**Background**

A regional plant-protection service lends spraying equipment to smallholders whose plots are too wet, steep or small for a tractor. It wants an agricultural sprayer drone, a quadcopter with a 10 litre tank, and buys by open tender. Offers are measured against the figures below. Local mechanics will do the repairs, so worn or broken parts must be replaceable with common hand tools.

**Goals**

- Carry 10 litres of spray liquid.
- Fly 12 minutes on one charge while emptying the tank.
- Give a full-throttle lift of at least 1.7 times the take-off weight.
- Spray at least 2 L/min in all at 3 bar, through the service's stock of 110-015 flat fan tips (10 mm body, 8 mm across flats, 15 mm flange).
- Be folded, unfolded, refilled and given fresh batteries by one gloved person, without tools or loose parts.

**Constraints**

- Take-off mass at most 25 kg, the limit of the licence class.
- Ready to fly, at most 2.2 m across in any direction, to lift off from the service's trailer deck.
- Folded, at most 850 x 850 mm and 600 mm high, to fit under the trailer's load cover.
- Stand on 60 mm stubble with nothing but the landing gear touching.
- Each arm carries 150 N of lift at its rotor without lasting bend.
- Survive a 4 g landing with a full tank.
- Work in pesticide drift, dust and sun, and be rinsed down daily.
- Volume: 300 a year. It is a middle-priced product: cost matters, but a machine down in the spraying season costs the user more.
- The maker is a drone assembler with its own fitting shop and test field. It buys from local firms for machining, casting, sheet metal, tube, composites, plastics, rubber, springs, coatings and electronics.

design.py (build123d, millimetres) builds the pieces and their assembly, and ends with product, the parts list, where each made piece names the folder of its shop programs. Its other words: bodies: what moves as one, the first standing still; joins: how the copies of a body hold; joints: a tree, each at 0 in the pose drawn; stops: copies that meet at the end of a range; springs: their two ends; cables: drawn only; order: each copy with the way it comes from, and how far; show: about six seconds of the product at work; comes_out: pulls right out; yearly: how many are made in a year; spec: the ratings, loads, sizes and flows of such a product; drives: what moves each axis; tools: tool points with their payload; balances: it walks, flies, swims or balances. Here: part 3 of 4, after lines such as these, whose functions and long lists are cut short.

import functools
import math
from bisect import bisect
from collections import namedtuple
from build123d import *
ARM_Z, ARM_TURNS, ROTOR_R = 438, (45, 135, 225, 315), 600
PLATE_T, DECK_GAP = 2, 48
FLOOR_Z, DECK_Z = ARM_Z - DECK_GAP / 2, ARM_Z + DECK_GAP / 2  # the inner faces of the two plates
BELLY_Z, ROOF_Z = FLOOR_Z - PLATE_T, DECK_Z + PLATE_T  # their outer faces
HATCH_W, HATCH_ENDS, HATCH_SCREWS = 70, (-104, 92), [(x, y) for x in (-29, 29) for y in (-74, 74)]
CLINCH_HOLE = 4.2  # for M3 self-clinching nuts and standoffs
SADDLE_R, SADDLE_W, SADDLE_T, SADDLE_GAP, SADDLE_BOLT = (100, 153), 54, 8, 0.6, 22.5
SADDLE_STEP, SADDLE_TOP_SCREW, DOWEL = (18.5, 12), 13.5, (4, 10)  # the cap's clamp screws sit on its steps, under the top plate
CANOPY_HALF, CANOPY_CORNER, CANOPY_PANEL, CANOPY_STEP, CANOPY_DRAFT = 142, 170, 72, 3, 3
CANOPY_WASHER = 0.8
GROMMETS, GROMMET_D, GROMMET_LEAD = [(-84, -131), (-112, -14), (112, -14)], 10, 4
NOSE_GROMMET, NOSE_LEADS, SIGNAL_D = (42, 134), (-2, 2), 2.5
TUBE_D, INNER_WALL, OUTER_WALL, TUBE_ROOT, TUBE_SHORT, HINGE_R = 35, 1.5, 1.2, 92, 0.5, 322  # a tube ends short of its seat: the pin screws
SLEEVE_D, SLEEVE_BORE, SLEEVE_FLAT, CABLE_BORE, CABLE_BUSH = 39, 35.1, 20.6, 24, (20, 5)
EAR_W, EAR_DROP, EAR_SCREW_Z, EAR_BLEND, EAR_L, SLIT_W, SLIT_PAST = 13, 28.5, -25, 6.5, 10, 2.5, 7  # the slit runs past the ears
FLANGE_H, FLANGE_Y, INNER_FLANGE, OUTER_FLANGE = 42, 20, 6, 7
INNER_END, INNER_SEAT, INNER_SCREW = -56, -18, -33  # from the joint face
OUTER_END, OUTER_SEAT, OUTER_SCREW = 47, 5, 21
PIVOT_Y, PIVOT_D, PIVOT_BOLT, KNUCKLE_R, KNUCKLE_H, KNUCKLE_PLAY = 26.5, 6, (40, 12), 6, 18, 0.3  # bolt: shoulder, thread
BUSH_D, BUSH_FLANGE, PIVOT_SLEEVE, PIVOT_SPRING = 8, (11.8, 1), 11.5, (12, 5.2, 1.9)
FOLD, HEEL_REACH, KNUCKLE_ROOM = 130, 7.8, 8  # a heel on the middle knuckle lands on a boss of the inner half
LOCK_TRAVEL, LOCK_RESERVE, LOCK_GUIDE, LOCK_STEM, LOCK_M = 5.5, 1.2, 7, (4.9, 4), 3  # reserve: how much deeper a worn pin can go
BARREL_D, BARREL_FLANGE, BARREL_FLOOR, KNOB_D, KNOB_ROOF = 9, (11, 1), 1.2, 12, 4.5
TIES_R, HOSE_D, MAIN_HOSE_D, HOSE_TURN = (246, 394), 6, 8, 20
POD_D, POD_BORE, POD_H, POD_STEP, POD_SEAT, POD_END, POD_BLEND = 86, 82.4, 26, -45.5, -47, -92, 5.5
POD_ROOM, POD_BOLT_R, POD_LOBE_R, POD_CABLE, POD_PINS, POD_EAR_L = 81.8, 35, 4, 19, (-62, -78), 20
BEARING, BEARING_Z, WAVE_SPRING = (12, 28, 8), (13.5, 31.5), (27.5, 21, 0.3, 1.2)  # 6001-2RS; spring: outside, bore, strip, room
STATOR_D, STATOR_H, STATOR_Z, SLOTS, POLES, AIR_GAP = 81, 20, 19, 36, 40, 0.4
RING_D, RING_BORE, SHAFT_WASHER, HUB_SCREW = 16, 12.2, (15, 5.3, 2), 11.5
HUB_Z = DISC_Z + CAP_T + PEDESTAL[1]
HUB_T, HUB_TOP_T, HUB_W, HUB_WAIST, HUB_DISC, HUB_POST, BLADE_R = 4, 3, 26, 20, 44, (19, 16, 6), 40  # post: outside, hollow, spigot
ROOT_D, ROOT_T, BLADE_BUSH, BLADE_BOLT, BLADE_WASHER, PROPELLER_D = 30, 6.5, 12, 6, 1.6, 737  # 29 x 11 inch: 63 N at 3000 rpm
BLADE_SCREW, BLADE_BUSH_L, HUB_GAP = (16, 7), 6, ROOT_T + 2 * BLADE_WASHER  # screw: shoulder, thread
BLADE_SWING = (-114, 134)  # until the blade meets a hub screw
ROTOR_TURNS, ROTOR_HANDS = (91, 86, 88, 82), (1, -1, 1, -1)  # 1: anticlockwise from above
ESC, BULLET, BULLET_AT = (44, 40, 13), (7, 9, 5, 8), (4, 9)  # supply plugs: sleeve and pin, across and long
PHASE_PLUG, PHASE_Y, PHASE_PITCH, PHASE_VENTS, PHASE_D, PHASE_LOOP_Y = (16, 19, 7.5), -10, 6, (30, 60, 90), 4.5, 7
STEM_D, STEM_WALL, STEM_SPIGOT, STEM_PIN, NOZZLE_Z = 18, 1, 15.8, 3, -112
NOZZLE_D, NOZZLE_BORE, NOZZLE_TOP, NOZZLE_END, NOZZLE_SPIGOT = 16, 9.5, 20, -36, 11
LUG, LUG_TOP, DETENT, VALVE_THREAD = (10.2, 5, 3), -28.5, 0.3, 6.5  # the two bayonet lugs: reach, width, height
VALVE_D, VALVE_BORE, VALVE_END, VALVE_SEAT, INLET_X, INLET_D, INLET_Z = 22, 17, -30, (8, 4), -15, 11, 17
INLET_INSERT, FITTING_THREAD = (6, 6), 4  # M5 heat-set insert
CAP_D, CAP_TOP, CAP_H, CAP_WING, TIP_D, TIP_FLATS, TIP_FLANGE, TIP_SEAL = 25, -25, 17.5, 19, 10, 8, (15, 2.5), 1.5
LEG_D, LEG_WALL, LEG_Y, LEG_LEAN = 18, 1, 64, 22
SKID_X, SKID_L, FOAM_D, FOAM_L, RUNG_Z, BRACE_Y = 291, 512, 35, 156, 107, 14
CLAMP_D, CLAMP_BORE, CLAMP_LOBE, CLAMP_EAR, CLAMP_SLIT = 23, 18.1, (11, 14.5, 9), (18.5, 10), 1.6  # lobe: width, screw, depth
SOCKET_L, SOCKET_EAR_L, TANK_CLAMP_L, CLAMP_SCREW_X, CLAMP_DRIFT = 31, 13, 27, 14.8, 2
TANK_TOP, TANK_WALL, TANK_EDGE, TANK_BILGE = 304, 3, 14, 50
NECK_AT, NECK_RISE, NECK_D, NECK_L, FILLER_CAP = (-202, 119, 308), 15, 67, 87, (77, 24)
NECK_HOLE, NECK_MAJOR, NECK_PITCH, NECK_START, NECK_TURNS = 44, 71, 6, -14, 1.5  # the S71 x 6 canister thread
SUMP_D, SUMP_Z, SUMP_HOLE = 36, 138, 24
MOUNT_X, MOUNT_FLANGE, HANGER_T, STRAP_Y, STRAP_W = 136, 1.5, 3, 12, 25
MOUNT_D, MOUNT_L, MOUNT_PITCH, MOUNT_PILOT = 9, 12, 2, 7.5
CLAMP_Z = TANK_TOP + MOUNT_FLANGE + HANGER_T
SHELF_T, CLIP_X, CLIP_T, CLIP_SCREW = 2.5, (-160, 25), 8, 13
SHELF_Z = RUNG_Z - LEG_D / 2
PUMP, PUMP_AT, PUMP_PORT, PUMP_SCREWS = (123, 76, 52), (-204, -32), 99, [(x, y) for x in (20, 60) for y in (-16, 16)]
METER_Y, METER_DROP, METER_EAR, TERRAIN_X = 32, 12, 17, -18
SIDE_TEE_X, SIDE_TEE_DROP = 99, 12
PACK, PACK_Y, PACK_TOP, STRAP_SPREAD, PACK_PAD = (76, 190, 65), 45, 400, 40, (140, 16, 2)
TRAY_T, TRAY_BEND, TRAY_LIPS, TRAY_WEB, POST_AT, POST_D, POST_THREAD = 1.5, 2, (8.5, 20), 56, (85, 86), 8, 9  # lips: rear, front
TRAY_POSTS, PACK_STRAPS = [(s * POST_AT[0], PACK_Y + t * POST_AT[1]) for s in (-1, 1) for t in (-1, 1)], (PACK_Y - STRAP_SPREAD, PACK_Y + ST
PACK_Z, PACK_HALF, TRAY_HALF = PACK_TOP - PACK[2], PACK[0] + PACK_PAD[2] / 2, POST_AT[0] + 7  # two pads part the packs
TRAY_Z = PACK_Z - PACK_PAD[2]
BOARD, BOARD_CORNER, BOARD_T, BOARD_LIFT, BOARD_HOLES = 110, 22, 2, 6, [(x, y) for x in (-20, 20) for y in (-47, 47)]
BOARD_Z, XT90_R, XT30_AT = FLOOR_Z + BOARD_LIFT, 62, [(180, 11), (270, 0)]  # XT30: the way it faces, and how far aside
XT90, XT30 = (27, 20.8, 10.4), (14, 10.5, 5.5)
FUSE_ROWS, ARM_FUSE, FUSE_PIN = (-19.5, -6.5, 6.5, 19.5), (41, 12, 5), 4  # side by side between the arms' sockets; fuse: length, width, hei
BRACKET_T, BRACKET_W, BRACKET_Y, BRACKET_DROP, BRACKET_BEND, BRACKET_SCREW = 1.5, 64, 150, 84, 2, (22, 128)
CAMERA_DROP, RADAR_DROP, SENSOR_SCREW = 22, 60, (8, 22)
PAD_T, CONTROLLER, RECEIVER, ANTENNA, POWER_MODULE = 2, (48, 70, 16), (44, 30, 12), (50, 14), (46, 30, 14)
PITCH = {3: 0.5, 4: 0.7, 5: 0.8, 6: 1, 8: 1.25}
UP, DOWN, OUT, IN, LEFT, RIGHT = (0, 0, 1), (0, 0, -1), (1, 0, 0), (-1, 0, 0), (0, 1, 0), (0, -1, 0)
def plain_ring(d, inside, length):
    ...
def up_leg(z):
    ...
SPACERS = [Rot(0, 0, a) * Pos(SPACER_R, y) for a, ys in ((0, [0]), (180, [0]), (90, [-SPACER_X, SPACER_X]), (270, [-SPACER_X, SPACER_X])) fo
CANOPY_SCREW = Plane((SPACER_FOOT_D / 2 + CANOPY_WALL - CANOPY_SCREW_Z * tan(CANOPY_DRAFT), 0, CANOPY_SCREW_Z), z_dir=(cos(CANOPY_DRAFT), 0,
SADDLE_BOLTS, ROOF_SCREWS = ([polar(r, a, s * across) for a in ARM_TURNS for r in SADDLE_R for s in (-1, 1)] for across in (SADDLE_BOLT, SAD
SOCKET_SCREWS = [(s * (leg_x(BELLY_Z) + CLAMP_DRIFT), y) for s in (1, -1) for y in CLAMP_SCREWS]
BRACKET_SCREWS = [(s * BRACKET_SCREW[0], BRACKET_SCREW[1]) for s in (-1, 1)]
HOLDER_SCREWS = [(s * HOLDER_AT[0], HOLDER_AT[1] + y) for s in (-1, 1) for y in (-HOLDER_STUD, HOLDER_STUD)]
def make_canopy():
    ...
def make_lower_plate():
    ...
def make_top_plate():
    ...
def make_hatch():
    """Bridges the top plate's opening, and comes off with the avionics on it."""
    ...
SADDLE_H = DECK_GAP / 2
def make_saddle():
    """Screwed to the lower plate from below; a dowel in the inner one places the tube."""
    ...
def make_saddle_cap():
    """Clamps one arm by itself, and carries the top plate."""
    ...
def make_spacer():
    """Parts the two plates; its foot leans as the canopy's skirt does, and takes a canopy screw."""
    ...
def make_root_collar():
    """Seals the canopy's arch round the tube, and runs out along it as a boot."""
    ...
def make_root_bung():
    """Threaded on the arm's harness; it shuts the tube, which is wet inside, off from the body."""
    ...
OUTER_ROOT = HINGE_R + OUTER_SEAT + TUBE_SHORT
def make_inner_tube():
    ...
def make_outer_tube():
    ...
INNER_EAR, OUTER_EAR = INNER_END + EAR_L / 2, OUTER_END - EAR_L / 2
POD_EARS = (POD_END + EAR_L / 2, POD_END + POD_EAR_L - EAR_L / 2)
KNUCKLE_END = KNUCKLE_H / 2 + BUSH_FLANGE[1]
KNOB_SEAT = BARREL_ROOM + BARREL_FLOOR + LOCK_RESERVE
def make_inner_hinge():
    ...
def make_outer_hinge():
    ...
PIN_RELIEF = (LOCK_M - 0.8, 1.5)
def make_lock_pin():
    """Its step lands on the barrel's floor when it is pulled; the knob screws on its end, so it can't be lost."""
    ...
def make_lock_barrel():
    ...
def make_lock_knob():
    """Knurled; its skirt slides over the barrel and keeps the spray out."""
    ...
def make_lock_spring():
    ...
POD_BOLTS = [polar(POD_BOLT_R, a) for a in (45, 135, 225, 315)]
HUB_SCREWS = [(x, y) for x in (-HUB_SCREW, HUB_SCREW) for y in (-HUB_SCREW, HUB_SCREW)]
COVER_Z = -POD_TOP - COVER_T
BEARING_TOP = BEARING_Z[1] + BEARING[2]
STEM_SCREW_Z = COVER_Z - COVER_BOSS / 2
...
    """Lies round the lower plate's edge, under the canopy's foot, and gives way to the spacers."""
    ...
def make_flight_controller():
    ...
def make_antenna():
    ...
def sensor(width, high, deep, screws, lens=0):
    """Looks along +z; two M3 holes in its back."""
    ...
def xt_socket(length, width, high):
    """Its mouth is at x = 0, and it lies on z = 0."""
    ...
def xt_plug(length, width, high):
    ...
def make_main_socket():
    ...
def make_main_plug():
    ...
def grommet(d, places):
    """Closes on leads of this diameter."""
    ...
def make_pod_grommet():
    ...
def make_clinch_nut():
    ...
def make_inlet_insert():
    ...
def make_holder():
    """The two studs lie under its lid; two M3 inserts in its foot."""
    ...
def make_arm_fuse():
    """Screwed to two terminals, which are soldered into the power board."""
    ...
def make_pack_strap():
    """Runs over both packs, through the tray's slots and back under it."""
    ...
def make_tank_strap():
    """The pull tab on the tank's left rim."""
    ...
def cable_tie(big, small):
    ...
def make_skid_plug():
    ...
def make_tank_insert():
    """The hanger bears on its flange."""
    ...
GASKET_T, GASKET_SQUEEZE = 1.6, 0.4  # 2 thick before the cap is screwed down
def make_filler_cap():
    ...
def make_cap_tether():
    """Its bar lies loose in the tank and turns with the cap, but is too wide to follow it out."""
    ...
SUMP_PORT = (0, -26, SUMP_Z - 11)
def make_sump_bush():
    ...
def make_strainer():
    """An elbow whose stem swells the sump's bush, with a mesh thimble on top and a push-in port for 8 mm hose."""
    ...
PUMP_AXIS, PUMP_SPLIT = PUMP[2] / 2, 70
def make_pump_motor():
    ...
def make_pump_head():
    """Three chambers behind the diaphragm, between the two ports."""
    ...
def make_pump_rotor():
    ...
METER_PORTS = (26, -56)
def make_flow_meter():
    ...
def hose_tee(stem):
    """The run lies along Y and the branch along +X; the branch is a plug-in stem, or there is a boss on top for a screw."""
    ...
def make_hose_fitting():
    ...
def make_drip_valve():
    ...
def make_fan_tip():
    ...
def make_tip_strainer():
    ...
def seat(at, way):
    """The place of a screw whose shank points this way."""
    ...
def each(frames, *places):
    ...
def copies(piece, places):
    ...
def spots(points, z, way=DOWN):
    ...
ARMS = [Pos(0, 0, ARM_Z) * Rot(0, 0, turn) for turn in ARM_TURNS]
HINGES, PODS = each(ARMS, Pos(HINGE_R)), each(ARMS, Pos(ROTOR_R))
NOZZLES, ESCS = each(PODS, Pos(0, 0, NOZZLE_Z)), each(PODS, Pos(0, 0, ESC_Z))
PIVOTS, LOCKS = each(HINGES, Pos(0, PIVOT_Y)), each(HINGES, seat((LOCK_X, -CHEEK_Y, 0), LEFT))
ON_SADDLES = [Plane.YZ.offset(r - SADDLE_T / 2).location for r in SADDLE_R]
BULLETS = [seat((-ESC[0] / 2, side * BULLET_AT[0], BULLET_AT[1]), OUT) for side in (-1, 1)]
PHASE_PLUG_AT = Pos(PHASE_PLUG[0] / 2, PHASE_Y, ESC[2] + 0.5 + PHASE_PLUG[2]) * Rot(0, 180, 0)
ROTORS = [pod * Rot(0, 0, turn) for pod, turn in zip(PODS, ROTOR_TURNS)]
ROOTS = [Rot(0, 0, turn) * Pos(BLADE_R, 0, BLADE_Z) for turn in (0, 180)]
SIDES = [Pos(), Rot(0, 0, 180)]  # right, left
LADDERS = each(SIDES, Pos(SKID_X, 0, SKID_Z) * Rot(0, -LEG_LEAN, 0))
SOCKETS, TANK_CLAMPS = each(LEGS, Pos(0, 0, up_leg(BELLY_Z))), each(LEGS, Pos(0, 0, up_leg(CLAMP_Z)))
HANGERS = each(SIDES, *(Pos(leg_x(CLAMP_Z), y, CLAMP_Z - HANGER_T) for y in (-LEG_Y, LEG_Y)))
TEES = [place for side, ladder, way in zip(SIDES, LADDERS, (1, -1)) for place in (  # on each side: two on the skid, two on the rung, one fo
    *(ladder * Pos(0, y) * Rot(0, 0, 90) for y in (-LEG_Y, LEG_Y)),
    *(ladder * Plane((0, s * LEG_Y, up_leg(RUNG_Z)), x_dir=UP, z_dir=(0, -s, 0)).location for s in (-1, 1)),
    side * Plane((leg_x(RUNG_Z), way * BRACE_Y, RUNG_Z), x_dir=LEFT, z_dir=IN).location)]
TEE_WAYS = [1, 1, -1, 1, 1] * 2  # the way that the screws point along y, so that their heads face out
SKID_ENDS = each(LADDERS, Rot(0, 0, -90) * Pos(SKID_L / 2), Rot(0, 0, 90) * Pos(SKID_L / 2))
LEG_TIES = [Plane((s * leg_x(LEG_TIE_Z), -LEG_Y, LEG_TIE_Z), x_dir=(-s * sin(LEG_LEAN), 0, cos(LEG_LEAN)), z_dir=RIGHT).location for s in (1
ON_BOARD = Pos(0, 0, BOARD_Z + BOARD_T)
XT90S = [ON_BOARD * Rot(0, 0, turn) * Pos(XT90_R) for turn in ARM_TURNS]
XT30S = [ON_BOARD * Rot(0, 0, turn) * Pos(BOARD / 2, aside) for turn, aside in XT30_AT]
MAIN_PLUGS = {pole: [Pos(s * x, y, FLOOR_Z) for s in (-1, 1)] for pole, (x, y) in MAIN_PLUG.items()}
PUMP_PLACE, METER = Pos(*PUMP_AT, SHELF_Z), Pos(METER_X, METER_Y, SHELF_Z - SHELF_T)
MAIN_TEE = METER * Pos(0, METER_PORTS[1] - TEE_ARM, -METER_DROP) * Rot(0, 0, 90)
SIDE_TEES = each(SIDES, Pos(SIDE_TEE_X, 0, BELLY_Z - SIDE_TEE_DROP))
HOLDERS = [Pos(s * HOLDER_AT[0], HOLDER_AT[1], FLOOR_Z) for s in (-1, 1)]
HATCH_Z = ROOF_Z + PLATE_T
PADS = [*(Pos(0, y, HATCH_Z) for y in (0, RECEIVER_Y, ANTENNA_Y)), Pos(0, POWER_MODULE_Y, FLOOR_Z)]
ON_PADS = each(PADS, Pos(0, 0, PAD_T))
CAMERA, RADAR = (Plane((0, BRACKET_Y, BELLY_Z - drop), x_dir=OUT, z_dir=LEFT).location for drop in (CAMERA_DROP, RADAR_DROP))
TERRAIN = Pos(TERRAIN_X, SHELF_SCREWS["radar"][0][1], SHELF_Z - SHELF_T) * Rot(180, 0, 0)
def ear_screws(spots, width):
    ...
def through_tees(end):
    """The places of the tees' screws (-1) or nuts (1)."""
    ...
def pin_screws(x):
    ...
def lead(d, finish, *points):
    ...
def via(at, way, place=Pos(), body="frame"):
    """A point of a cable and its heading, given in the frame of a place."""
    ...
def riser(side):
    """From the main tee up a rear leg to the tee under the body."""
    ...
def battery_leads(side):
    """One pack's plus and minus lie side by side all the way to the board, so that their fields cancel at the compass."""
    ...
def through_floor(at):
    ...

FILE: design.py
def other_leads():
    (rear, left, right), nose, fc = GROMMETS, NOSE_GROMMET, ON_PADS[0]
    half_x, half_y = CONTROLLER[0] / 2, CONTROLLER[1] / 2
    return [
        *battery_leads(-1), *battery_leads(1),
        lead(GROMMET_LEAD, "black rubber", via((XT30[0] / 2, 0, XT30[2] / 2), OUT, XT30S[0]), via((left[0] + 20, left[1] - 4, FLOOR_Z + 16), IN), *through_floor(left), via((-134, 0, 370), (-1, 0.7, -0.8)),
             via((-176, 34, 312), (-0.4, 0.2, -1)), via((-189, 40, 225), (0, -0.1, -1)), via((10, 12, PUMP_AXIS + 20.8), (0, -0.5, -0.87), PUMP_PLACE)),
        lead(4, "black rubber", via((XT30[0] / 2, 0, XT30[2] / 2), OUT, XT30S[1]), via((0, POWER_MODULE[1] / 2, 8), RIGHT, ON_PADS[3])),
        lead(3, "grey plastic", via((POWER_MODULE[0] / 2, 0, 8), OUT, ON_PADS[3]), via((38, -80, FLOOR_Z + 26), (0, 1, 0.4)), via((46, -8, DECK_Z + 1), (-0.2, 0.3, 1)), via((half_x, -2, 8), IN, fc)),
        lead(3, "grey plastic", via((0, RECEIVER[1] / -2, 6), RIGHT, ON_PADS[1]), via((0, half_y, 6), RIGHT, fc)),
        lead(3, "grey plastic", via((0, ANTENNA[0] / 2, 6), LEFT, ON_PADS[2]), via((0, -half_y, 6), LEFT, fc)),
        lead(GROMMET_LEAD, "black rubber", via((-16, -half_y, 8), RIGHT, fc), via((-29, -58, ROOF_Z + 14), (-0.5, -1, 0)), via((-35, -94, ROOF_Z + 12), (0, -1, -0.3)), via((-44, -114, DECK_Z - 8), (-0.7, -0.3, -0.8)),
             via((rear[0] + 14, rear[1] + 6, FLOOR_Z + 22), (-1, -0.4, -0.4)), *through_floor(rear), via((rear[0], -160, 372), (0, -0.6, -1)),  # outside the packs' way
             via((rear[0] + 2, -172, 322), (0.1, -0.1, -1)), via((-74, -166, 240), (0, 0.1, -1)), via((-100, -146, 140), (-0.3, 0.6, -1)), via((-84, -96, 92), (0.2, 1, -0.6)), via((-70, -22, 72), LEFT), via((11, -30, -16), IN, METER)),
        lead(2.5, "black rubber", via((-11, -30, -16), IN, METER), via((-131, 1.5, SHELF_Z), UP), via((-136, 1.5, 138), (-0.3, 0, 1)), via((-152, -7, 156), (-0.7, -0.7, 0)),
             via((42, 12, PUMP_AXIS + 20.8), (-0.2, -0.5, -0.87), PUMP_PLACE)),
        lead(GROMMET_LEAD, "black rubber", via((half_x, -13, 8), OUT, fc), via((56, -20, DECK_Z + 1), (0.6, -0.1, -1)), via((right[0] - 20, right[1] - 6, FLOOR_Z + 20), (1, 0, -0.2)), *through_floor(right),
             via((134, 0, 370), (1, 0.7, -0.8)),
             via((176, 34, 312), (0.4, 0.2, -1)), via((186, 40, 215), DOWN), via((160, 40, 110), (-0.6, 0, -1)), via((90, 8, 84), (-1, -0.4, 0)), via((30, 0, 8), IN, TERRAIN)),
        *(lead(SIGNAL_D, "black rubber", via((12 + x, half_y, 8), LEFT, fc), via((34 + x, 70, ROOF_Z + 9), (0.1, 1, 0)), via((38 + x, 116, DECK_Z + 1), (0, 0.5, -1)),
               *through_floor((nose[0] + x, nose[1])), via((nose[0] + x, nose[1] + 9, BELLY_Z - 9), (0, 1, -0.2)), *more)
          for x, more in zip(NOSE_LEADS, ([via((13, 0, 10), IN, CAMERA)], [via((52, 162, BELLY_Z - 36), DOWN), via((32, 0, 8), IN, RADAR)]))),
        lead(MAIN_HOSE_D, "clear", via(SUMP_PORT, RIGHT), via((METER_X / 2, -108, SHELF_Z + PUMP_AXIS), IN), via((PUMP_PORT, -PUMP[1] / 2, PUMP_AXIS), LEFT, PUMP_PLACE)),
        lead(MAIN_HOSE_D, "clear", via((PUMP_PORT, PUMP[1] / 2, PUMP_AXIS), LEFT, PUMP_PLACE), via((METER_X, 58, 135.5), LEFT),
             via((METER_X, 84, 109.5), DOWN), via((0, METER_PORTS[0], -METER_DROP), RIGHT, METER)),
        riser(1), riser(-1)]


# ---------------------------------------------------------------- names, joints and the order of assembly
def some(name, first=1, count=1):
    return [f"{name}-{k}" for k in range(first, first + count)]


def of(name, i, count=1):
    """The copies that belong to the arm or side with this index."""
    return some(name, i * count + 1, count)


def blades_of(i):
    return of("Blade CCW" if ROTOR_HANDS[i] > 0 else "Blade CW", i // 2, 2)


def point(place, at=(0, 0, 0)):
    return via(at, UP, place)[1]


def heading(place, way):
    return via((0, 0, 0), way, place)[2]


def put(names, way, travel, place=Pos()):
    return {"put": names, "from": heading(place, way), "travel": travel}


def led(names, place, *moves):
    return {"put": names, "path": [tuple(Vector(heading(place, move)) * Vector(move).length) for move in moves]}


def group(name, first, *steps):
    return {"group": name, "steps": [{"put": first}, *steps]}


def arm_bodies(i):
    n = i + 1
    on_arm = {"Outer hinge": 1, "Pivot bush": 2, "Lock barrel": 1, "Lock spring": 1, "Outer cable bush": 1, "Outer tube": 1, "Outer pin screw": 4, "Outer clamp screw": 3, "Outer tie": 1,
              "Pod": 1, "Pod grommet": 1, "Pod cover": 1, "Pod screw": 4, "Speed controller": 1, "Supply plug": 2, "Phase plug": 1, "Motor base": 1, "Stator": 1, "Winding": 1,
              "Bearing outer ring": 2, "Wave spring": 1, "Nozzle stem": 1, "Stem screw": 1, "Stem pin": 1, "Nozzle body": 1, "Nozzle cap": 1,
              "Fan tip": 1, "Tip strainer": 1, "Drip valve": 1, "Inlet insert": 1, "Hose fitting": 1}
    on_rotor = {"Bell cap": 1, "Bell ring": 1, "Magnet ring": 1, "Rotor shaft": 1, "Bearing inner ring": 2, "Bearing spacer": 1, "Rotor shim": 1, "Shaft washer": 1,
                "Shaft screw": 1, "Hub plate": 1, "Hub screw": 4, "Hub top": 1, "Hub post": 1, "Blade bolt": 2, "Blade nut": 2, "Blade washer": 4}
    return {f"arm {n}": [c for name, count in on_arm.items() for c in of(name, i, count)], f"lock {n}": of("Lock pin", i) + of("Lock knob", i),
            f"rotor {n}": [c for name, count in on_rotor.items() for c in of(name, i, count)],
            **{f"blade {n}{k}": list(pair) for k, pair in zip("ab", zip(blades_of(i), of("Blade bush", i, 2)))}}


def stowed(i):
    """The lock pulled, and both blades folded back along the arm."""
    return {f"lock {i + 1}": LOCK_TRAVEL, f"blade {i + 1}a": 90, f"blade {i + 1}b": -90}


def arm_joints(i):
    n, washers = i + 1, of("Blade washer", i, 4)
    return [{"name": f"fold {n}", "type": "hinge", "on": "frame", "moves": f"arm {n}", "at": point(HINGES[i], (0, PIVOT_Y, 0)), "axis": UP, "range": [0, FOLD],
             "after": stowed(i), "holds_by": [of("Pivot bush", i, 2)[0], f"Inner hinge-{n}"]},  # the nut is set to 2.2 N m of friction: a folded arm stays at a tilt of 35 degrees
            {"name": f"lock {n}", "type": "slide", "on": f"arm {n}", "moves": f"lock {n}", "at": point(LOCKS[i]), "axis": heading(LOCKS[i], UP), "range": [0, LOCK_TRAVEL]},
            {"name": f"rotor {n}", "type": "hinge", "on": f"arm {n}", "moves": f"rotor {n}", "at": point(PODS[i], (0, 0, BEARING_Z[1])), "axis": UP},
            *({"name": f"blade {n}{k}", "type": "hinge", "on": f"rotor {n}", "moves": f"blade {n}{k}", "at": point(ROTORS[i] * root), "axis": UP, "range": sorted(ROTOR_HANDS[i] * a for a in BLADE_SWING),
               "holds_by": [washer, copy]} for k, root, washer, copy in zip("ab", ROOTS, washers[::2], blades_of(i)))]


def arm_joins(i):
    pairs = [("Lock barrel", "Outer hinge", "press"), ("Lock knob", "Lock pin", "glue"), ("Root bung", "Inner tube", "press"), ("Hub post", "Hub top", "press"),
             ("Stem pin", "Nozzle stem", "press"), ("Stem pin", "Nozzle body", "press"), ("Nozzle cap", "Nozzle body", "snap"), ("Tip strainer", "Nozzle body", "press"),
             ("Inner cable bush", "Inner hinge", "glue"), ("Outer cable bush", "Outer hinge", "glue"), ("Inner tube", "Inner hinge", "clamp"), ("Outer tube", "Outer hinge", "clamp"),
             ("Outer tube", "Pod", "clamp"), ("Pod grommet", "Pod", "press"), ("Root collar", "Inner tube", "press"), ("Inner tie", "Inner tube", "tie"), ("Outer tie", "Outer tube", "tie"),
             ("Stator", "Motor base", "glue"), ("Speed controller", "Pod cover", "glue"), ("Rotor shaft", "Bell cap", "press"), ("Bell ring", "Bell cap", "glue"), ("Magnet ring", "Bell ring", "glue"),
             ("Shaft screw", "Rotor shaft", "glue"),  # thread-locking compound, which every screw in tapped metal gets; only this one and the knob are listed
             ("Inlet insert", "Nozzle body", "press"),  # melted in, and held by its knurls
             ("Arm plug", "Arm socket", "press"), ("Phase plug", "Speed controller", "press")]  # held by their sprung contacts, and pulled by hand
    return [*([*of(a, i), *of(b, i), how] for a, b, how in pairs),
            *([copy, *of(housing, i), "press"] for name, housing in (("Pivot bush", "Outer hinge"), ("Supply plug", "Speed controller")) for copy in of(name, i, 2)),
            [of("Bearing outer ring", i, 2)[0], *of("Motor base", i), "press"], [*of("Root dowel", i), of("Saddle", i, 2)[0], "press"],
            *([bush, blade, "press"] for bush, blade in zip(of("Blade bush", i, 2), blades_of(i))),
            *([saddle, *of("Inner tube", i), "clamp"] for saddle in of("Saddle", i, 2) + of("Saddle cap", i, 2)), *([*of(name, i), "Power board-1", "solder"] for name in ("Arm socket", "Arm fuse"))]


def side_joins(i):
    tees, legs, skid, rung = of("Tee", i, 5), of("Leg", i, 2), f"Skid-{i + 1}", f"Rung-{i + 1}"
    gripped = [(skid, legs[0]), (skid, legs[1]), (legs[0], rung), (legs[1], rung), (rung, "Brace-1")]
    return [*([tee, tube, "clamp"] for tee, tubes in zip(tees, gripped) for tube in tubes),
            *([clamp, leg, "clamp"] for name in ("Leg socket", "Tank clamp") for clamp, leg in zip(of(name, i, 2), legs)),
            *([copy, skid, "press"] for name in ("Skid sleeve", "Skid plug") for copy in of(name, i, 2)), [f"Leg tie-{i + 1}", legs[i], "tie"]]


def tee_steps(k):
    return [put(of("Tee screw", k, 2), (0, -TEE_WAYS[k], 0), 18, TEES[k]), put(of("Tee nut", k, 2), (0, TEE_WAYS[k], 0), 8, TEES[k])]


def ladder_steps(i):
    ladder, tees = LADDERS[i], of("Tee", i, 5)
    ends = list(zip((RIGHT, LEFT), tees[2:4], of("Skid sleeve", i, 2), of("Skid plug", i, 2)))
    return group(f"ladder {i + 1}", of("Rung", i), put([tees[4]], LEFT, 90, ladder), *(put([tee], way, 30, ladder) for way, tee, _, _ in ends),
                 put(of("Leg", i, 2), UP, 110, ladder), put(tees[:2], DOWN, 30, ladder), put(of("Skid", i), LEFT, 340, ladder),
                 *(step for k in range(4) for step in tee_steps(5 * i + k)),
                 put(of("Tank clamp", i, 2), UP, 130, ladder), put(of("Tank clamp screw", i, 4), RIGHT, 12, ladder),
                 put(of("Leg socket", i, 2), UP, 40, ladder), put(of("Socket clamp screw", i, 2), RIGHT, 12, ladder),
                 *(step for way, _, sleeve, plug in ends for step in (put([sleeve], way, FOAM_L + 5, ladder), put([plug], way, 15, ladder))))

def arm_steps(i):
    """Bells are balanced before they go on their motors. The harness is drawn in from the root, bullet plugs first."""
    n, arm, lock, inner, outer = i + 1, ARMS[i], LOCKS[i], of("Bearing inner ring", i, 2), of("Bearing outer ring", i, 2)
    (inner_top, inner_under), (outer_top, outer_under, *pod_pins) = of("Inner pin screw", i, 2), of("Outer pin screw", i, 4)
    return [
        group(f"bell {n}", of("Bell cap", i), put(of("Rotor shaft", i), UP, 45), put(of("Bell ring", i), DOWN, 10), put(of("Magnet ring", i), DOWN, 25), put(of("Rotor shim", i), DOWN, 35)),
        group(f"cover {n}", of("Pod cover", i), put(of("Speed controller", i), UP, 10)),
        group(f"motor {n}", of("Motor base", i), put([outer[0], inner[0]], DOWN, 15), put(of("Bearing spacer", i), UP, 22), put(of("Wave spring", i), UP, 12), put([outer[1], inner[1]], UP, 12),
              put(of("Stator", i) + of("Winding", i), UP, 26), put([f"@bell {n}"], UP, 32), put(of("Shaft washer", i), DOWN, 6), put(of("Shaft screw", i), DOWN, 14)),
        group(f"pod {n}", of("Pod", i), put(of("Pod grommet", i), IN, 56, arm)),
        group(f"cap {n}", of("Nozzle cap", i), put(of("Fan tip", i), UP, 30)),
        group(f"nozzle {n}", of("Nozzle body", i), put(of("Inlet insert", i), UP, 20), put(of("Tip strainer", i), DOWN, 22),
              {**put([f"@cap {n}"], DOWN, 14), "turn": {"at": point(NOZZLES[i]), "axis": UP, "angle": -90}},
              put(of("Drip valve", i), IN, 10, arm), put(of("Hose fitting", i), UP, 8), put(of("Nozzle stem", i), UP, 16), put(of("Stem pin", i), RIGHT, 20, arm)),
        group(f"plunger {n}", of("Lock barrel", i), put(of("Lock spring", i), DOWN, 20, lock), put(of("Lock pin", i), DOWN, 26, lock), put(of("Lock knob", i), UP, 16, lock)),
        group(f"whole arm {n}", of("Outer hinge", i), *(put([bush], way, 22) for bush, way in zip(of("Pivot bush", i, 2), (DOWN, UP))), put(of("Outer cable bush", i), OUT, 50, arm),
              put(of("Inner hinge", i), IN, 25, arm), put(of("Inner cable bush", i), IN, 60, arm), put(of("Pivot sleeve", i), UP, 13), put(of("Pivot bolt", i), UP, 54),
              put(of("Pivot spring", i), DOWN, 12), put(of("Pivot nut", i), DOWN, 10), put([f"@plunger {n}"], UP, 16, lock),
              put(of("Inner tube", i), IN, 45, arm), put(of("Root collar", i), IN, 150, arm), put(of("Outer tube", i), OUT, 45, arm),
              put([f"@pod {n}"], OUT, 50, arm), put([inner_top, outer_top, *pod_pins], UP, 8), put([inner_under, outer_under], DOWN, 8),
              put(of("Inner clamp screw", i) + of("Outer clamp screw", i, 3), RIGHT, 14, arm), put(of("Root bung", i), IN, 8, arm),
              put([f"@cover {n}"], DOWN, 26), put(of("Supply plug", i, 2), IN, BULLET[3] + 0.5, arm), put(of("Phase plug", i), IN, 9, arm),
              put([f"@motor {n}"], UP, 20), put(of("Pod screw", i, 4), DOWN, 33))]


def propeller_steps(i):
    """The two blades of a hub are a weighed pair."""
    washers, roots = of("Blade washer", i, 4), [f"root {i + 1}{k}" for k in "ab"]
    return [*(group(root, [blade], put([bush], UP, 12)) for root, blade, bush in zip(roots, blades_of(i), of("Blade bush", i, 2))),
            group(f"hub top {i + 1}", of("Hub top", i), put(of("Hub post", i), DOWN, 6)),
            put(of("Hub plate", i), UP, 8), put(of("Hub screw", i, 4), UP, 14), *(put([nut], way, 14, ROTORS[i]) for nut, way in zip(of("Blade nut", i, 2), (OUT, IN))),
            put(washers[::2], UP, 10), *(put([f"@{root}"], UP, 30) for root in roots), put(washers[1::2], UP, 5), put([f"@hub top {i + 1}"], UP, 14), put(of("Blade bolt", i, 2), UP, 28)]


def order():
    four = range(4)
    return [
        ladder_steps(0), ladder_steps(1),
        group("pump shelf", ["Pump shelf-1"], put(["Flow meter-1"], DOWN, 10), put(["Terrain radar-1"], DOWN, 10), put(some("Shelf screw", 1, 4), UP, 10), put(["Main tee-1"], RIGHT, 14),
              put(["Brace-1"], UP, 25), put(some("Brace clip", 1, 2), UP, 25), put(some("Clip screw", 1, 4), DOWN, 12),
              put(["Pump motor-1", "Pump head-1", "Pump rotor-1"], UP, 30), put(some("Pump screw", 1, 4), DOWN, 10)),
        group("tank", ["Tank-1"], put(some("Tank insert", 1, 5), UP, 14), put([*some("Tank hanger", 1, 4), "Tank strap-1"], UP, 30), put(some("Mount screw", 1, 5), UP, 18),
              put(["Sump bush-1"], DOWN, 10), put(["Strainer-1"], DOWN, 30)),
        {"put": ["@ladder 2"]}, put(["@pump shelf"], OUT, 30), put(["@tank"], OUT, 60), put(["@ladder 1"], OUT, 40), *tee_steps(4), *tee_steps(9),
        *(led(of("Hanger screw", i, 4), side, (0, 0, -14), (120, 0, 0)) for i, side in enumerate(SIDES)),
        group("board", ["Power board-1"], put([*some("Arm socket", 1, 4), *some("Small socket", 1, 2), *some("Arm fuse", 1, 4)], UP, 8)),
        group("sensors", ["Sensor bracket-1"], put(["Camera-1", "Obstacle radar-1"], LEFT, 10), put(some("Sensor screw", 1, 4), RIGHT, 8)),
        group("tray", ["Battery tray-1"], put(some("Pack pad", 1, 4), UP, 5)),
        *(group(f"saddle {i + 1}", of("Saddle", i, 2)[:1], put(of("Root dowel", i), DOWN, 12)) for i in four),
        group("floor", ["Lower plate-1"], put(some("Standoff", 1, 4), DOWN, 10), put(some("Bracket nut", 1, 2), UP, 5), put(some("Spacer", 1, 6), UP, 12), put(some("Foot screw", 1, 6), DOWN, 10),
              put(["Canopy seal-1"], UP, 55), *(put([f"@saddle {i + 1}"], UP, 10) for i in four), put(some("Saddle", 1, 8)[1::2], UP, 10), put(some("Saddle screw", 1, 16), DOWN, 12),
              put(some("Tray post", 1, 4), DOWN, 5), put(some("Post screw", 1, 4), UP, 10), put(some("Side tee", 1, 2), DOWN, 5), put(some("Side tee screw", 1, 2), UP, 10),
              put([*some("Grommet", 1, 3), "Nose grommet-1", *some("Plus socket", 1, 2), *some("Minus socket", 1, 2)], UP, 24), put(some("Main fuse", 1, 2), UP, 5), put(some("Holder screw", 1, 4), DOWN, 10),
              put(["@board"], UP, 10), put(some("Board screw", 1, 4), UP, 8),
              *(put(of("Small plug", k), OUT, 8, XT30S[k]) for k in range(2)), put(["Foam pad-4"], UP, 5), put(["Power module-1"], UP, 5),
              put(["@sensors"], DOWN, 10), put(some("Bracket screw", 1, 2), DOWN, 8), put(["@tray"], DOWN, 25), put(some("Tray screw", 1, 4), DOWN, 10)),
        put(["@floor"], UP, 100), put(some("Socket screw", 1, 8), UP, 10),
        *(step for i in four for step in (*arm_steps(i), put([f"@whole arm {i + 1}"], UP, 50), put(of("Saddle cap", i, 2), UP, 25), put(of("Saddle bolt", i, 4), UP, 22),
                                          put(of("Arm plug", i), OUT, XT90[0] / 2, ARMS[i]))),
        group("roof", ["Top plate-1"], put(some("Hatch nut", 1, 4), DOWN, 5)), put(["@roof"], UP, 20), put(some("Roof screw", 1, 16), UP, 10), put(some("Spacer screw", 1, 6), UP, 10),
        group("avionics", ["Hatch-1"], put(some("Foam pad", 1, 3), UP, 5), put(["Flight controller-1", "Receiver-1", "Satellite antenna-1"], UP, 5)),
        put(["@avionics"], UP, 10), put(some("Hatch screw", 1, 4), UP, 8),
        *(step for i in four for step in (put([f"@nozzle {i + 1}"], DOWN, 16), put(of("Stem screw", i), IN, 8, ARMS[i]))),
        {"put": [*some("Inner tie", 1, 4), *some("Outer tie", 1, 4), *some("Leg tie", 1, 2)], "in_place": "tied"},
        put(["Canopy-1"], UP, 95), *(put(of(name, k), CANOPY_SCREW.z_dir, 10, place) for k, place in enumerate(SPACERS) for name in ("Canopy washer", "Canopy screw")),
        *(step for i in four for step in propeller_steps(i)),
        {**put(["Filler cap-1", "Cap gasket-1", "Cap tether-1"], UP, 24, NECK.location), "lead": NECK_PITCH, "at": NECK_AT},
        group("left pack", ["Battery-1"], put(some("Pack pad", 5, 2), OUT, 5)),
        *(led([pack], Pos(), (0, 0, TRAY_LIPS[0] - TRAY_T - PACK_PAD[2] + 1), (0, -290, 0)) for pack in ("@left pack", "Battery-2")), {"put": some("Battery strap", 1, 2), "in_place": "threaded"},
        *(led(of(f"{pole} plug", k), Pos(), (0, 0, -15), (side * 120, -30, 0)) for pole in ("Minus", "Plus") for k, side in enumerate((-1, 1)))]


def made(folder, material, finish, **more):
    return {"folder": folder, "material": material, "finish": finish, **more}


def bought(name, finish, material, grams, **more):
    return {"bought": name, "finish": finish, "material": material, "grams": grams, **more}


def standard(name, finish="stainless steel"):
    return {"bought": name, "finish": finish}


def thread(male, d, pitch, start, way, length):
    return {"male": male, "d": d, "pitch": pitch, "from": start, "to": tuple(Vector(start) + Vector(way) * length)}


def m3_holes(half, way=UP):
    return [thread(False, 3, PITCH[3], (x, 0, 0), way, 7) for x in (-half, half)]


ALLOY, STRONG, EXTRUDED, NYLON, EPDM = "aluminium 6061-T6", "aluminium 7075-T6", "aluminium 6063-T6", "PA6-GF30", "rubber EPDM"
BLACK, TUBING, PLASTIC, RUBBER, DARK = "#202022 anodised aluminium", "#443f47 anodised aluminium", "black plastic", "black rubber", "blackened steel"
CAP_NAME = "vented canister cap S71 x 6 with its EPDM gasket and inner tether"
PUMP_NAME, STATOR_NAME = "brushless motor with three-chamber diaphragm pump 48 V 150 W, 3.5 L/min, 0.35 MPa, IP67", "frameless motor stator 8120, 36 slots, 100 rpm/V, 48 V 3200 W peak"

if __name__ == "__main__":
    assembly = Compound(children=[
        Pos(0, 0, BELLY_Z) * make_lower_plate(),  # Lower plate-1
        Pos(0, 0, DECK_Z) * make_top_plate(),  # Top plate-1
        Pos(0, 0, ROOF_Z) * make_hatch(),  # Hatch-1
        *copies(make_clinch_nut(), spots(HATCH_SCREWS, DECK_Z, UP)),  # Hatch nut
        *copies(button_screw(3, 6), spots(HATCH_SCREWS, HATCH_Z)),  # Hatch screw
        Pos(0, 0, FLOOR_Z) * make_canopy(),  # Canopy-1
        Pos(0, 0, FLOOR_Z) * make_seal_strip(),  # Canopy seal-1
        *copies(make_spacer(), each([Pos(0, 0, FLOOR_Z)], *SPACERS)),  # Spacer
        *copies(button_screw(4, 8), each([Pos(0, 0, BELLY_Z) * place for place in SPACERS], Rot(180, 0, 0))),  # Foot screw
        *copies(button_screw(3, 8), each([Pos(0, 0, ROOF_Z)], *SPACERS)),  # Spacer screw
        *copies(plain_ring(6, 3.1, CANOPY_WASHER), each([Pos(0, 0, FLOOR_Z) * place for place in SPACERS], CANOPY_SCREW.location)),  # Canopy washer
        *copies(button_screw(3, 6), each([Pos(0, 0, FLOOR_Z) * place for place in SPACERS], CANOPY_SCREW.offset(CANOPY_WASHER - 0.1).location)),  # Canopy screw
        *copies(make_saddle(), each(each(ARMS, Rot(180, 0, 0)), *ON_SADDLES)),  # Saddle
        *copies(make_saddle_cap(), each(ARMS, *ON_SADDLES)),  # Saddle cap
        *copies(dowel(*DOWEL), each(ARMS, Pos(SADDLE_R[0], 0, -SADDLE_H))),  # Root dowel
        *copies(cap_screw(4, 20), spots(SADDLE_BOLTS, ARM_Z + SADDLE_STEP[1])),  # Saddle bolt
        *copies(button_screw(4, 10), spots(SADDLE_BOLTS, BELLY_Z, UP)),  # Saddle screw
        *copies(button_screw(4, 8), spots(ROOF_SCREWS, ROOF_Z)),  # Roof screw
        *copies(grommet(GROMMET_LEAD, [0]), spots(GROMMETS, FLOOR_Z)),  # Grommet
        Pos(*NOSE_GROMMET, FLOOR_Z) * grommet(SIGNAL_D, NOSE_LEADS),  # Nose grommet-1
        *copies(make_root_collar(), each(ARMS, Pos(CANOPY_CORNER))),  # Root collar
        *copies(make_inner_tube(), each(ARMS, Pos(TUBE_ROOT))),  # Inner tube
        *copies(make_root_bung(), each(ARMS, Plane.YZ.offset(TUBE_ROOT).location)),  # Root bung
        *copies(make_inner_hinge(), HINGES),  # Inner hinge
        *copies(make_outer_hinge(), HINGES),  # Outer hinge
        *copies(shoulder_screw(*PIVOT_BOLT), each(PIVOTS, Pos(0, 0, KNUCKLE_END + PIVOT_SLEEVE))),  # Pivot bolt
        *copies(plain_ring(BUSH_D - 0.04, PIVOT_D + 0.04, PIVOT_SLEEVE), each(PIVOTS, Pos(0, 0, KNUCKLE_END))),  # Pivot sleeve
        *copies(plain_ring(*PIVOT_SPRING), each(PIVOTS, Pos(0, 0, -FLANGE_H / 2 - PIVOT_SPRING[2]))),  # Pivot spring
        *copies(locknut(5), each(PIVOTS, seat((0, 0, -FLANGE_H / 2 - PIVOT_SPRING[2]), UP))),  # Pivot nut
        *copies(make_pivot_bush(), each(PIVOTS, seat((0, 0, -KNUCKLE_H / 2), UP), Pos(0, 0, KNUCKLE_H / 2))),  # Pivot bush
        *copies(plain_ring(CABLE_BORE - 0.05, *CABLE_BUSH), each(HINGES, Rot(0, -90, 0))),  # Inner cable bush
        *copies(plain_ring(CABLE_BORE - 0.05, *CABLE_BUSH), each(HINGES, Rot(0, 90, 0))),  # Outer cable bush
        *copies(make_lock_barrel(), LOCKS),  # Lock barrel
        *copies(make_lock_pin(), LOCKS),  # Lock pin
        *copies(make_lock_spring(), each(LOCKS, Pos(0, 0, LOCK_GUIDE))),  # Lock spring
        *copies(make_lock_knob(), LOCKS),  # Lock knob
        *copies(make_outer_tube(), each(ARMS, Pos(OUTER_ROOT))),  # Outer tube
        *copies(button_screw(3, 5), each(HINGES, *pin_screws(INNER_SCREW))),  # Inner pin screw
        *copies(button_screw(3, 5), each(ARMS, *pin_screws(HINGE_R + OUTER_SCREW), *(pin_screws(ROTOR_R + x)[0] for x in POD_PINS))),  # Outer pin screw
        *copies(cap_screw(3, 12), each(HINGES, *ear_screws([(INNER_EAR, EAR_SCREW_Z)], EAR_W))),  # Inner clamp screw
        *copies(cap_screw(3, 12), each(ARMS, *ear_screws([(r, EAR_SCREW_Z) for r in (HINGE_R + OUTER_EAR, *(ROTOR_R + x for x in POD_EARS))], EAR_W))),  # Outer clamp screw
        *copies(cable_tie(TUBE_D, HOSE_D), each(ARMS, Pos(TIES_R[0]) * Rot(HOSE_TURN, 0, 0))),  # Inner tie
        *copies(cable_tie(TUBE_D, HOSE_D), each(ARMS, Pos(TIES_R[1]) * Rot(HOSE_TURN, 0, 0))),  # Outer tie
        *copies(make_pod(), PODS),  # Pod
        *copies(make_pod_grommet(), each(PODS, seat((POD_SEAT, 0, 0), OUT))),  # Pod grommet
        *copies(make_pod_cover(), PODS),  # Pod cover
        *copies(button_screw(3, 30), each(PODS, *spots(POD_BOLTS, COVER_Z, UP))),  # Pod screw
        *copies(make_speed_controller(), ESCS),  # Speed controller
        *copies(make_bullet(), each(ESCS, *BULLETS)),  # Supply plug
        *copies(xt_plug(*PHASE_PLUG), each(ESCS, PHASE_PLUG_AT)),  # Phase plug
        *copies(make_motor_base(), PODS),  # Motor base
        *copies(make_stator(), each(PODS, Pos(0, 0, STATOR_Z))),  # Stator
        *copies(make_winding(), each(PODS, Pos(0, 0, STATOR_Z))),  # Winding
        *copies(plain_ring(BEARING[1], 17.7, BEARING[2]), each(PODS, *(Pos(0, 0, z) for z in BEARING_Z))),  # Bearing outer ring
        *copies(plain_ring(17.1, BEARING[0], BEARING[2]), each(ROTORS, *(Pos(0, 0, z) for z in BEARING_Z))),  # Bearing inner ring
        *copies(make_wave_spring(), each(PODS, Pos(0, 0, SPRING_SEAT))),  # Wave spring
        *copies(make_bearing_spacer(), each(ROTORS, Pos(0, 0, BEARING_Z[0] + BEARING[2]))),  # Bearing spacer
        *copies(make_rotor_shim(), each(ROTORS, Pos(0, 0, BEARING_TOP))),  # Rotor shim
        *copies(make_rotor_shaft(), ROTORS),  # Rotor shaft
        *copies(plain_ring(*SHAFT_WASHER), each(ROTORS, Pos(0, 0, BEARING_Z[0] - SHAFT_WASHER[2]))),  # Shaft washer
        *copies(button_screw(5, 10), each(ROTORS, seat((0, 0, BEARING_Z[0] - SHAFT_WASHER[2]), UP))),  # Shaft screw
        *copies(make_bell_cap(), ROTORS),  # Bell cap
        *copies(make_bell_ring(), ROTORS),  # Bell ring
        *copies(make_magnet_ring(), each(ROTORS, Pos(0, 0, STATOR_Z))),  # Magnet ring
        *copies(make_hub_plate(), each(ROTORS, Pos(0, 0, HUB_Z))),  # Hub plate
        *copies(cap_screw(4, 12), each(ROTORS, *spots(HUB_SCREWS, HUB_Z + HUB_T))),  # Hub screw
        *copies(make_blade_ccw(), each(ROTORS[::2], *ROOTS)),  # Blade CCW
        *copies(make_blade_cw(), each(ROTORS[1::2], *ROOTS)),  # Blade CW
        *copies(plain_ring(BLADE_BUSH + 0.08, BLADE_BOLT + 0.04, BLADE_BUSH_L), each(each(ROTORS, *ROOTS), Pos(0, 0, -BLADE_BUSH_L / 2))),  # Blade bush
        *copies(plain_ring(HUB_W - 2, BLADE_BOLT + 0.2, BLADE_WASHER), each(each(ROTORS, *ROOTS), Pos(0, 0, -ROOT_T / 2 - BLADE_WASHER), Pos(0, 0, ROOT_T / 2))),  # Blade washer
        *copies(make_hub_top(), each(ROTORS, Pos(0, 0, HUB_Z + HUB_T + HUB_GAP))),  # Hub top
        *copies(make_hub_post(), each(ROTORS, Pos(0, 0, HUB_Z + HUB_T + HUB_GAP))),  # Hub post
        *copies(shoulder_screw(*BLADE_SCREW), each(each(ROTORS, *ROOTS), Pos(0, 0, ROOT_T / 2 + BLADE_WASHER + HUB_TOP_T))),  # Blade bolt
        *copies(locknut(5), each(ROTORS, *spots([(BLADE_R, 0), (-BLADE_R, 0)], HUB_Z, UP))),  # Blade nut
        *copies(make_nozzle_stem(), each(PODS, Pos(0, 0, STEM_END))),  # Nozzle stem
        *copies(button_screw(3, 6), each(PODS, seat((-STEM_D / 2, 0, STEM_SCREW_Z), OUT))),  # Stem screw
        *copies(plain_ring(STEM_PIN + 0.04, STEM_PIN - 1.2, STEM_D), each(NOZZLES, seat((0, STEM_D / 2, PIN_Z), LEFT))),  # Stem pin
        *copies(make_nozzle_body(), NOZZLES),  # Nozzle body
        *copies(make_nozzle_cap(), NOZZLES),  # Nozzle cap
        *copies(make_fan_tip(), each(NOZZLES, Pos(0, 0, TIP_Z))),  # Fan tip
        *copies(make_tip_strainer(), each(NOZZLES, Pos(0, 0, NOZZLE_END - TIP_SEAL))),  # Tip strainer
        *copies(make_drip_valve(), each(NOZZLES, seat((VALVE_END, 0, 0), OUT))),  # Drip valve
        *copies(make_inlet_insert(), each(NOZZLES, Pos(INLET_X, 0, INLET_Z))),  # Inlet insert
        *copies(make_hose_fitting(), each(NOZZLES, Pos(INLET_X, 0, INLET_Z))),  # Hose fitting
        *copies(make_leg(), SOCKETS),  # Leg
        *copies(make_skid(), each(LADDERS, Rot(0, 0, 90) * Pos(-SKID_L / 2))),  # Skid
        *copies(make_rung(), each(LADDERS, Rot(0, 0, 90) * Pos(-RUNG_L / 2, 0, up_leg(RUNG_Z)))),  # Rung
        Pos(-BRACE_L / 2, BRACE_Y, RUNG_Z) * make_brace(),  # Brace-1
        *copies(make_tee(), TEES),  # Tee
        *copies(cap_screw(3, 16), through_tees(-1)),  # Tee screw
        *copies(locknut(3), through_tees(1)),  # Tee nut
        *copies(make_skid_sleeve(), each(SKID_ENDS, Pos(-FOAM_L))),  # Skid sleeve
        *copies(make_skid_plug(), each(SKID_ENDS, Rot(0, 90, 0))),  # Skid plug
        *copies(make_leg_socket(), SOCKETS),  # Leg socket
        *copies(cap_screw(3, 10), each(SOCKETS, *ear_screws([(CLAMP_SCREW_X, SOCKET_EAR)], CLAMP_EAR[1]))),  # Socket clamp screw
        *copies(button_screw(4, 8), spots(SOCKET_SCREWS, FLOOR_Z)),  # Socket screw
        *copies(make_tank_clamp(), TANK_CLAMPS),  # Tank clamp
        *copies(cap_screw(3, 10), each(TANK_CLAMPS, *ear_screws([(CLAMP_SCREW_X, z) for z in TANK_CLAMP_EARS], CLAMP_EAR[1]))),  # Tank clamp screw
        *copies(cable_tie(LEG_D, MAIN_HOSE_D), LEG_TIES),  # Leg tie
        Pos() * make_tank(),  # Tank-1
        *copies(make_tank_hanger(), HANGERS),  # Tank hanger
        *copies(button_screw(4, 10), each(HANGERS, *spots([(-CLAMP_DRIFT, s * CLAMP_LOBE[1]) for s in (-1, 1)], 0, UP))),  # Hanger screw
        *copies(make_tank_insert(), INSERTS),  # Tank insert
        *copies(button_screw(5, 12), [*spots(MOUNTS, CLAMP_Z), Pos(-MOUNT_X, STRAP_Y, TANK_TOP + MOUNT_FLANGE + 1.6)]),  # Mount screw
        Pos(0, STRAP_Y) * make_tank_strap(),  # Tank strap-1
        NECK.location * make_filler_cap(),  # Filler cap-1
        NECK.location * make_cap_tether(),  # Cap tether-1
        NECK.location * Pos(0, 0, -GASKET_SQUEEZE) * plain_ring(NECK_MAJOR + 0.8, NECK_HOLE + 8, GASKET_T + GASKET_SQUEEZE),  # Cap gasket-1
        Pos(0, 0, SUMP_Z) * make_strainer(),  # Strainer-1
        Pos(0, 0, SUMP_Z) * make_sump_bush(),  # Sump bush-1
        Pos(0, 0, SHELF_Z - SHELF_T) * make_pump_shelf(),  # Pump shelf-1
        *copies(make_brace_clip(), [Pos(0, BRACE_Y, RUNG_Z) * Plane.YZ.offset(x - CLIP_T / 2).location for x in CLIP_X]),  # Brace clip
        *copies(button_screw(3, 10), spots(SHELF_SCREWS["clip"], SHELF_Z - SHELF_T, UP)),  # Clip screw
        PUMP_PLACE * make_pump_motor(),  # Pump motor-1
        PUMP_PLACE * make_pump_head(),  # Pump head-1
        PUMP_PLACE * make_pump_rotor(),  # Pump rotor-1
        *copies(button_screw(4, 8), spots(SHELF_SCREWS["pump"], SHELF_Z - SHELF_T, UP)),  # Pump screw
        METER * make_flow_meter(),  # Flow meter-1
        TERRAIN * sensor(60, 40, 16, SENSOR_SCREW[1]),  # Terrain radar-1
        *copies(button_screw(3, 8), spots(SHELF_SCREWS["meter"] + SHELF_SCREWS["radar"], SHELF_Z)),  # Shelf screw
        MAIN_TEE * hose_tee(True),  # Main tee-1
        *copies(hose_tee(False), SIDE_TEES),  # Side tee
        *copies(button_screw(3, 8), each(SIDE_TEES, Pos(0, 0, SIDE_TEE_DROP + PLATE_T))),  # Side tee screw
        Pos(0, 0, BOARD_Z) * make_power_board(),  # Power board-1
        *copies(plain_ring(CLINCH_HOLE, 3, PLATE_T + BOARD_LIFT), spots(BOARD_HOLES, BELLY_Z)),  # Standoff
        *copies(button_screw(3, 6), spots(BOARD_HOLES, BOARD_Z + BOARD_T)),  # Board screw
        *copies(xt_socket(*XT90), XT90S),  # Arm socket
        *copies(xt_plug(*XT90), XT90S),  # Arm plug
        *copies(xt_socket(*XT30), XT30S),  # Small socket
        *copies(xt_plug(*XT30), XT30S),  # Small plug
        *copies(make_arm_fuse(), each([ON_BOARD], *(Pos(0, y) for y in FUSE_ROWS))),  # Arm fuse
        *copies(make_main_socket(), MAIN_PLUGS["Plus"]),  # Plus socket
        *copies(make_main_plug(), MAIN_PLUGS["Plus"]),  # Plus plug
        *copies(make_main_socket(), MAIN_PLUGS["Minus"]),  # Minus socket
        *copies(make_main_plug(), MAIN_PLUGS["Minus"]),  # Minus plug
        *copies(make_holder(), HOLDERS),  # Main fuse
        *copies(button_screw(3, 8), spots(HOLDER_SCREWS, BELLY_Z, UP)),  # Holder screw
        *copies(case(36, 26, PAD_T, 2, 0), PADS),  # Foam pad
        ON_PADS[0] * make_flight_controller(),  # Flight controller-1
        ON_PADS[1] * case(*RECEIVER),  # Receiver-1
        ON_PADS[2] * make_antenna(),  # Satellite antenna-1
        ON_PADS[3] * case(*POWER_MODULE),  # Power module-1
        Pos(0, 0, BELLY_Z) * make_sensor_bracket(),  # Sensor bracket-1
        *copies(make_clinch_nut(), spots(BRACKET_SCREWS, FLOOR_Z)),  # Bracket nut

        *copies(button_screw(3, 6), spots(BRACKET_SCREWS, BELLY_Z - BRACKET_T, UP)),  # Bracket screw
        CAMERA * sensor(26, 24, 20, SENSOR_SCREW[0], 15),  # Camera-1
        RADAR * sensor(64, 42, 16, SENSOR_SCREW[1]),  # Obstacle radar-1
        *copies(button_screw(3, 6), [seat((x, BRACKET_Y - BRACKET_T, BELLY_Z - drop), LEFT) for x, drop in BRACKET_HOLES]),  # Sensor screw
        *copies(make_tray_post(), spots(TRAY_POSTS, TRAY_Z)),  # Tray post
        *copies(button_screw(4, 8), spots(TRAY_POSTS, FLOOR_Z)),  # Post screw
        Pos(0, 0, TRAY_Z - TRAY_T) * make_battery_tray(),  # Battery tray-1
        *copies(button_screw(4, 8), spots(TRAY_POSTS, TRAY_Z - TRAY_T, UP)),  # Tray screw
        *copies(case(*PACK_PAD, 2, 0), [*(Pos(0, y, TRAY_Z) for y in TRAY_WEBS), *(Plane.YZ.location * Pos(PACK_Y, PACK_Z + k * PACK[2] / 4, -PACK_PAD[2] / 2) for k in (1, 3))]),  # Pack pad
        *copies(make_battery(), [Pos(s * (PACK_HALF - PACK[0] / 2), PACK_Y, PACK_Z) for s in (-1, 1)]),  # Battery
        *copies(make_pack_strap(), [Pos(0, y, TRAY_Z - TRAY_T) for y in PACK_STRAPS]),  # Battery strap
    ])

product = {
    "name": "Crop-spraying quadcopter, 10 litres",
    "yearly": 300,
    "pieces": {
        "Lower plate": made("lower_plate", STRONG, BLACK), "Top plate": made("top_plate", STRONG, BLACK), "Hatch": made("hatch", ALLOY, BLACK), "Canopy": made("canopy", "ABS", "#ee1c30 plastic"),
        "Spacer": made("spacer", STRONG, BLACK), "Saddle": made("saddle", ALLOY, BLACK), "Saddle cap": made("saddle_cap", ALLOY, BLACK),
        "Root collar": made("root_collar", EPDM, "#2a282e rubber"), "Root bung": made("root_bung", EPDM, RUBBER),
        "Inner tube": made("inner_tube", ALLOY, TUBING), "Outer tube": made("outer_tube", ALLOY, TUBING),
        "Inner hinge": made("inner_hinge", ALLOY, BLACK), "Outer hinge": made("outer_hinge", ALLOY, BLACK),
        "Lock pin": made("lock_pin", "stainless steel 420", "stainless steel", threads=[thread(True, LOCK_M, PITCH[LOCK_M], (0, 0, KNOB_SEAT + PIN_RELIEF[1]), UP, KNOB_ROOF - PIN_RELIEF[1])]),
        "Lock knob": made("lock_knob", ALLOY, "aluminium", threads=[thread(False, LOCK_M, PITCH[LOCK_M], (0, 0, KNOB_SEAT), UP, KNOB_ROOF)]),
        "Lock barrel": made("lock_barrel", "stainless steel 303", "stainless steel"), "Lock spring": made("lock_spring", "stainless steel 304", "stainless steel"),
        "Pod": made("pod", ALLOY, BLACK), "Pod cover": made("pod_cover", ALLOY, BLACK), "Hub post": made("hub_post", ALLOY, BLACK),
        "Motor base": made("motor_base", ALLOY, BLACK), "Bell cap": made("bell_cap", ALLOY, BLACK), "Bell ring": made("bell_ring", "mild steel S235", "black paint"),
        "Rotor shaft": made("rotor_shaft", "stainless steel 420", "stainless steel"), "Bearing spacer": made("bearing_spacer", "stainless steel 303", "stainless steel"),
        "Rotor shim": made("rotor_shim", "stainless steel 303", "stainless steel"), "Hub plate": made("hub_plate", STRONG, BLACK), "Hub top": made("hub_top", STRONG, BLACK),
        "Blade CCW": made("blade_ccw", NYLON, "#464246 plastic"), "Blade CW": made("blade_cw", NYLON, "#464246 plastic"),
        "Nozzle stem": made("nozzle_stem", ALLOY, BLACK), "Nozzle cap": made("nozzle_cap", "PP", "#12b070 plastic"),
        "Nozzle body": made("nozzle_body", "acetal (POM)", PLASTIC, threads=[thread(True, VALVE_D, 1, (VALVE_END, 0, 0), OUT, VALVE_THREAD + 0.5)]),
        "Leg": made("leg", ALLOY, TUBING), "Skid": made("skid", ALLOY, TUBING), "Rung": made("rung", ALLOY, TUBING), "Brace": made("brace", ALLOY, TUBING),
        "Tee": made("tee", NYLON, PLASTIC), "Skid sleeve": made("skid_sleeve", "foam", "#3c383c foam"),
        "Leg socket": made("leg_socket", EXTRUDED, BLACK), "Tank clamp": made("tank_clamp", EXTRUDED, BLACK), "Tank hanger": made("tank_hanger", STRONG, BLACK),
        "Tank": made("tank", "HDPE", "white plastic"),
        "Pump shelf": made("pump_shelf", ALLOY, BLACK), "Brace clip": made("brace_clip", ALLOY, BLACK),
        "Battery tray": made("battery_tray", "aluminium 5052-H32", "aluminium"), "Tray post": made("tray_post", ALLOY, "aluminium"),
        "Sensor bracket": made("sensor_bracket", "aluminium 5052-H32", BLACK), "Power board": made("power_board", "FR4", "green"),

        "Stator": bought(STATOR_NAME, "grey steel", "electrical steel M270-35A", 200), "Winding": bought(STATOR_NAME, "copper", "copper", 130),
        "Magnet ring": bought("frameless motor rotor: ring of 40 NdFeB magnets for stator 8120", "nickel", "steel", 62),
        "Speed controller": bought("brushless speed controller 12S 48 V 80 A, potted", PLASTIC, "epoxy", 70),
        "Supply plug": bought("5 mm bullet plug in a sealing sleeve, 90 A", "yellow plastic", "PA6", 2), "Phase plug": bought("sealed three-pole plug, 75 A", "yellow plastic", "PA6", 5),
        "Wave spring": bought("wave spring washer 21 x 27.5 x 0.3 for a 28 mm bearing, 60 N", "stainless steel", "stainless spring steel 301", 0.6, flexible=True),
        "Bearing outer ring": standard("BEARING 6001"), "Bearing inner ring": standard("BEARING 6001"),
        "Shaft washer": bought("thick washer DIN 7349 M5", "stainless steel", "stainless steel 304", 2.4),
        "Root dowel": standard("ISO2338 4x10"), "Stem pin": bought("spring pin ISO 8752 3 x 18", "stainless steel", "stainless spring steel 301", 0.6),
        "Pivot bush": bought("flanged bush 6 x 8 x 9, flange 12 x 1", "bronze", "phosphor bronze", 2.3), "Pivot sleeve": bought("spacer sleeve 6 x 8 x 11.5", "stainless steel", "stainless steel 304", 2),
        "Pivot spring": bought("disc springs 12 x 5.2 x 0.6, three nested, 1500 N", "stainless steel", "stainless spring steel 301", 1.3),
        **{name: bought(f"shoulder screw 6 x {shoulder}, M5 x {length}", finish, material, grams, threads=[thread(True, 5, PITCH[5], (0, 0, -shoulder), DOWN, length)])
           for name, (shoulder, length), finish, material, grams in (("Pivot bolt", PIVOT_BOLT, "stainless steel", "stainless steel 304", 13), ("Blade bolt", BLADE_SCREW, DARK, "steel", 6.9))},
        **dict.fromkeys(("Inner cable bush", "Outer cable bush"), bought("cable bush 20 x 24 x 5", RUBBER, EPDM, 0.8)),
        "Blade bush": bought("plain bush 6 x 12 x 6", "brass", "brass C360", 4.3),
        "Blade washer": bought("nylon friction washer 6.2 x 24 x 1.6", PLASTIC, "PA6", 0.8),
        "Fan tip": bought("flat fan spray tip 110-015", "#12b070 plastic", "acetal (POM)", 1), "Tip strainer": bought("self-retaining tip strainer 100 mesh with FKM gasket", RUBBER, "rubber FKM", 1),
        "Drip valve": bought("anti-drip diaphragm valve cap M22 x 1, opens at 0.7 bar", PLASTIC, "acetal (POM)", 8, threads=[thread(False, VALVE_D, 1, (0, 0, 0), DOWN, VALVE_THREAD)]),
        "Inlet insert": standard("INSERT M5x6", "brass"),
        "Hose fitting": bought("push-in fitting M5 for 6 mm hose, with sealing washer", "nickel", "stainless steel 316", 5, threads=[thread(True, 5, PITCH[5], (0, 0, 0), DOWN, FITTING_THREAD)]),
        "Inner tie": bought("cable tie 3.6 x 200", PLASTIC, "PA6", 1), "Outer tie": bought("cable tie 3.6 x 200", PLASTIC, "PA6", 1), "Leg tie": bought("cable tie 3.6 x 150", PLASTIC, "PA6", 0.7),
        "Skid plug": bought("tube end plug for 16 mm bore", RUBBER, EPDM, 4), "Grommet": bought("sealing grommet 4 x 10 for 2 mm plate", RUBBER, EPDM, 0.5),
        "Nose grommet": bought("sealing grommet with two 2.5 mm holes, 10 for 2 mm plate", RUBBER, EPDM, 0.5),
        "Canopy seal": bought("self-adhesive closed-cell sponge strip 4 x 2, 1.1 m", "black foam", "foam", 1.5), "Pack pad": bought("self-adhesive non-slip sponge rubber strip 140 x 16 x 2", "black foam", "foam", 1),
        "Canopy washer": bought("rubber washer 3 x 6 x 0.8", RUBBER, EPDM, 0.03), "Pod grommet": bought("cable bush 15 x 19 x 7", RUBBER, EPDM, 1),
        "Tank insert": bought("self-tapping flanged insert M5, 9 x 12, for soft plastics", "brass", "brass C360", 5,
                              threads=[thread(False, 5, PITCH[5], (0, 0, MOUNT_FLANGE), DOWN, MOUNT_L + MOUNT_FLANGE), thread(True, MOUNT_D, -MOUNT_PITCH, (0, 0, 0), DOWN, MOUNT_L)]),
        "Tank strap": bought("webbing tab 25 mm with eyelet", "black fabric", "fabric", 4),
        "Filler cap": bought(CAP_NAME, "white plastic", "PP", 28),
        "Cap gasket": bought(CAP_NAME, RUBBER, EPDM, 2), "Cap tether": bought(CAP_NAME, RUBBER, EPDM, 4), "Sump bush": bought("rubber tank bush 19 x 24 for 3 mm wall", RUBBER, EPDM, 3),
        "Strainer": bought("push-in tank outlet with 50 mesh strainer, for 8 mm hose", PLASTIC, "PP", 10),
        "Pump motor": bought(PUMP_NAME, BLACK, ALLOY, 180, threads=[thread(False, 4, PITCH[4], (x, y, 0), UP, 7) for x, y in PUMP_SCREWS]),
        "Pump head": bought(PUMP_NAME, PLASTIC, NYLON, 110), "Pump rotor": bought(PUMP_NAME, "steel", "steel", 90),
        "Flow meter": bought("flow meter 0.3 to 6 L/min with empty-tank sensor, 5 V", PLASTIC, "PP", 40, threads=m3_holes(METER_EAR, DOWN)),
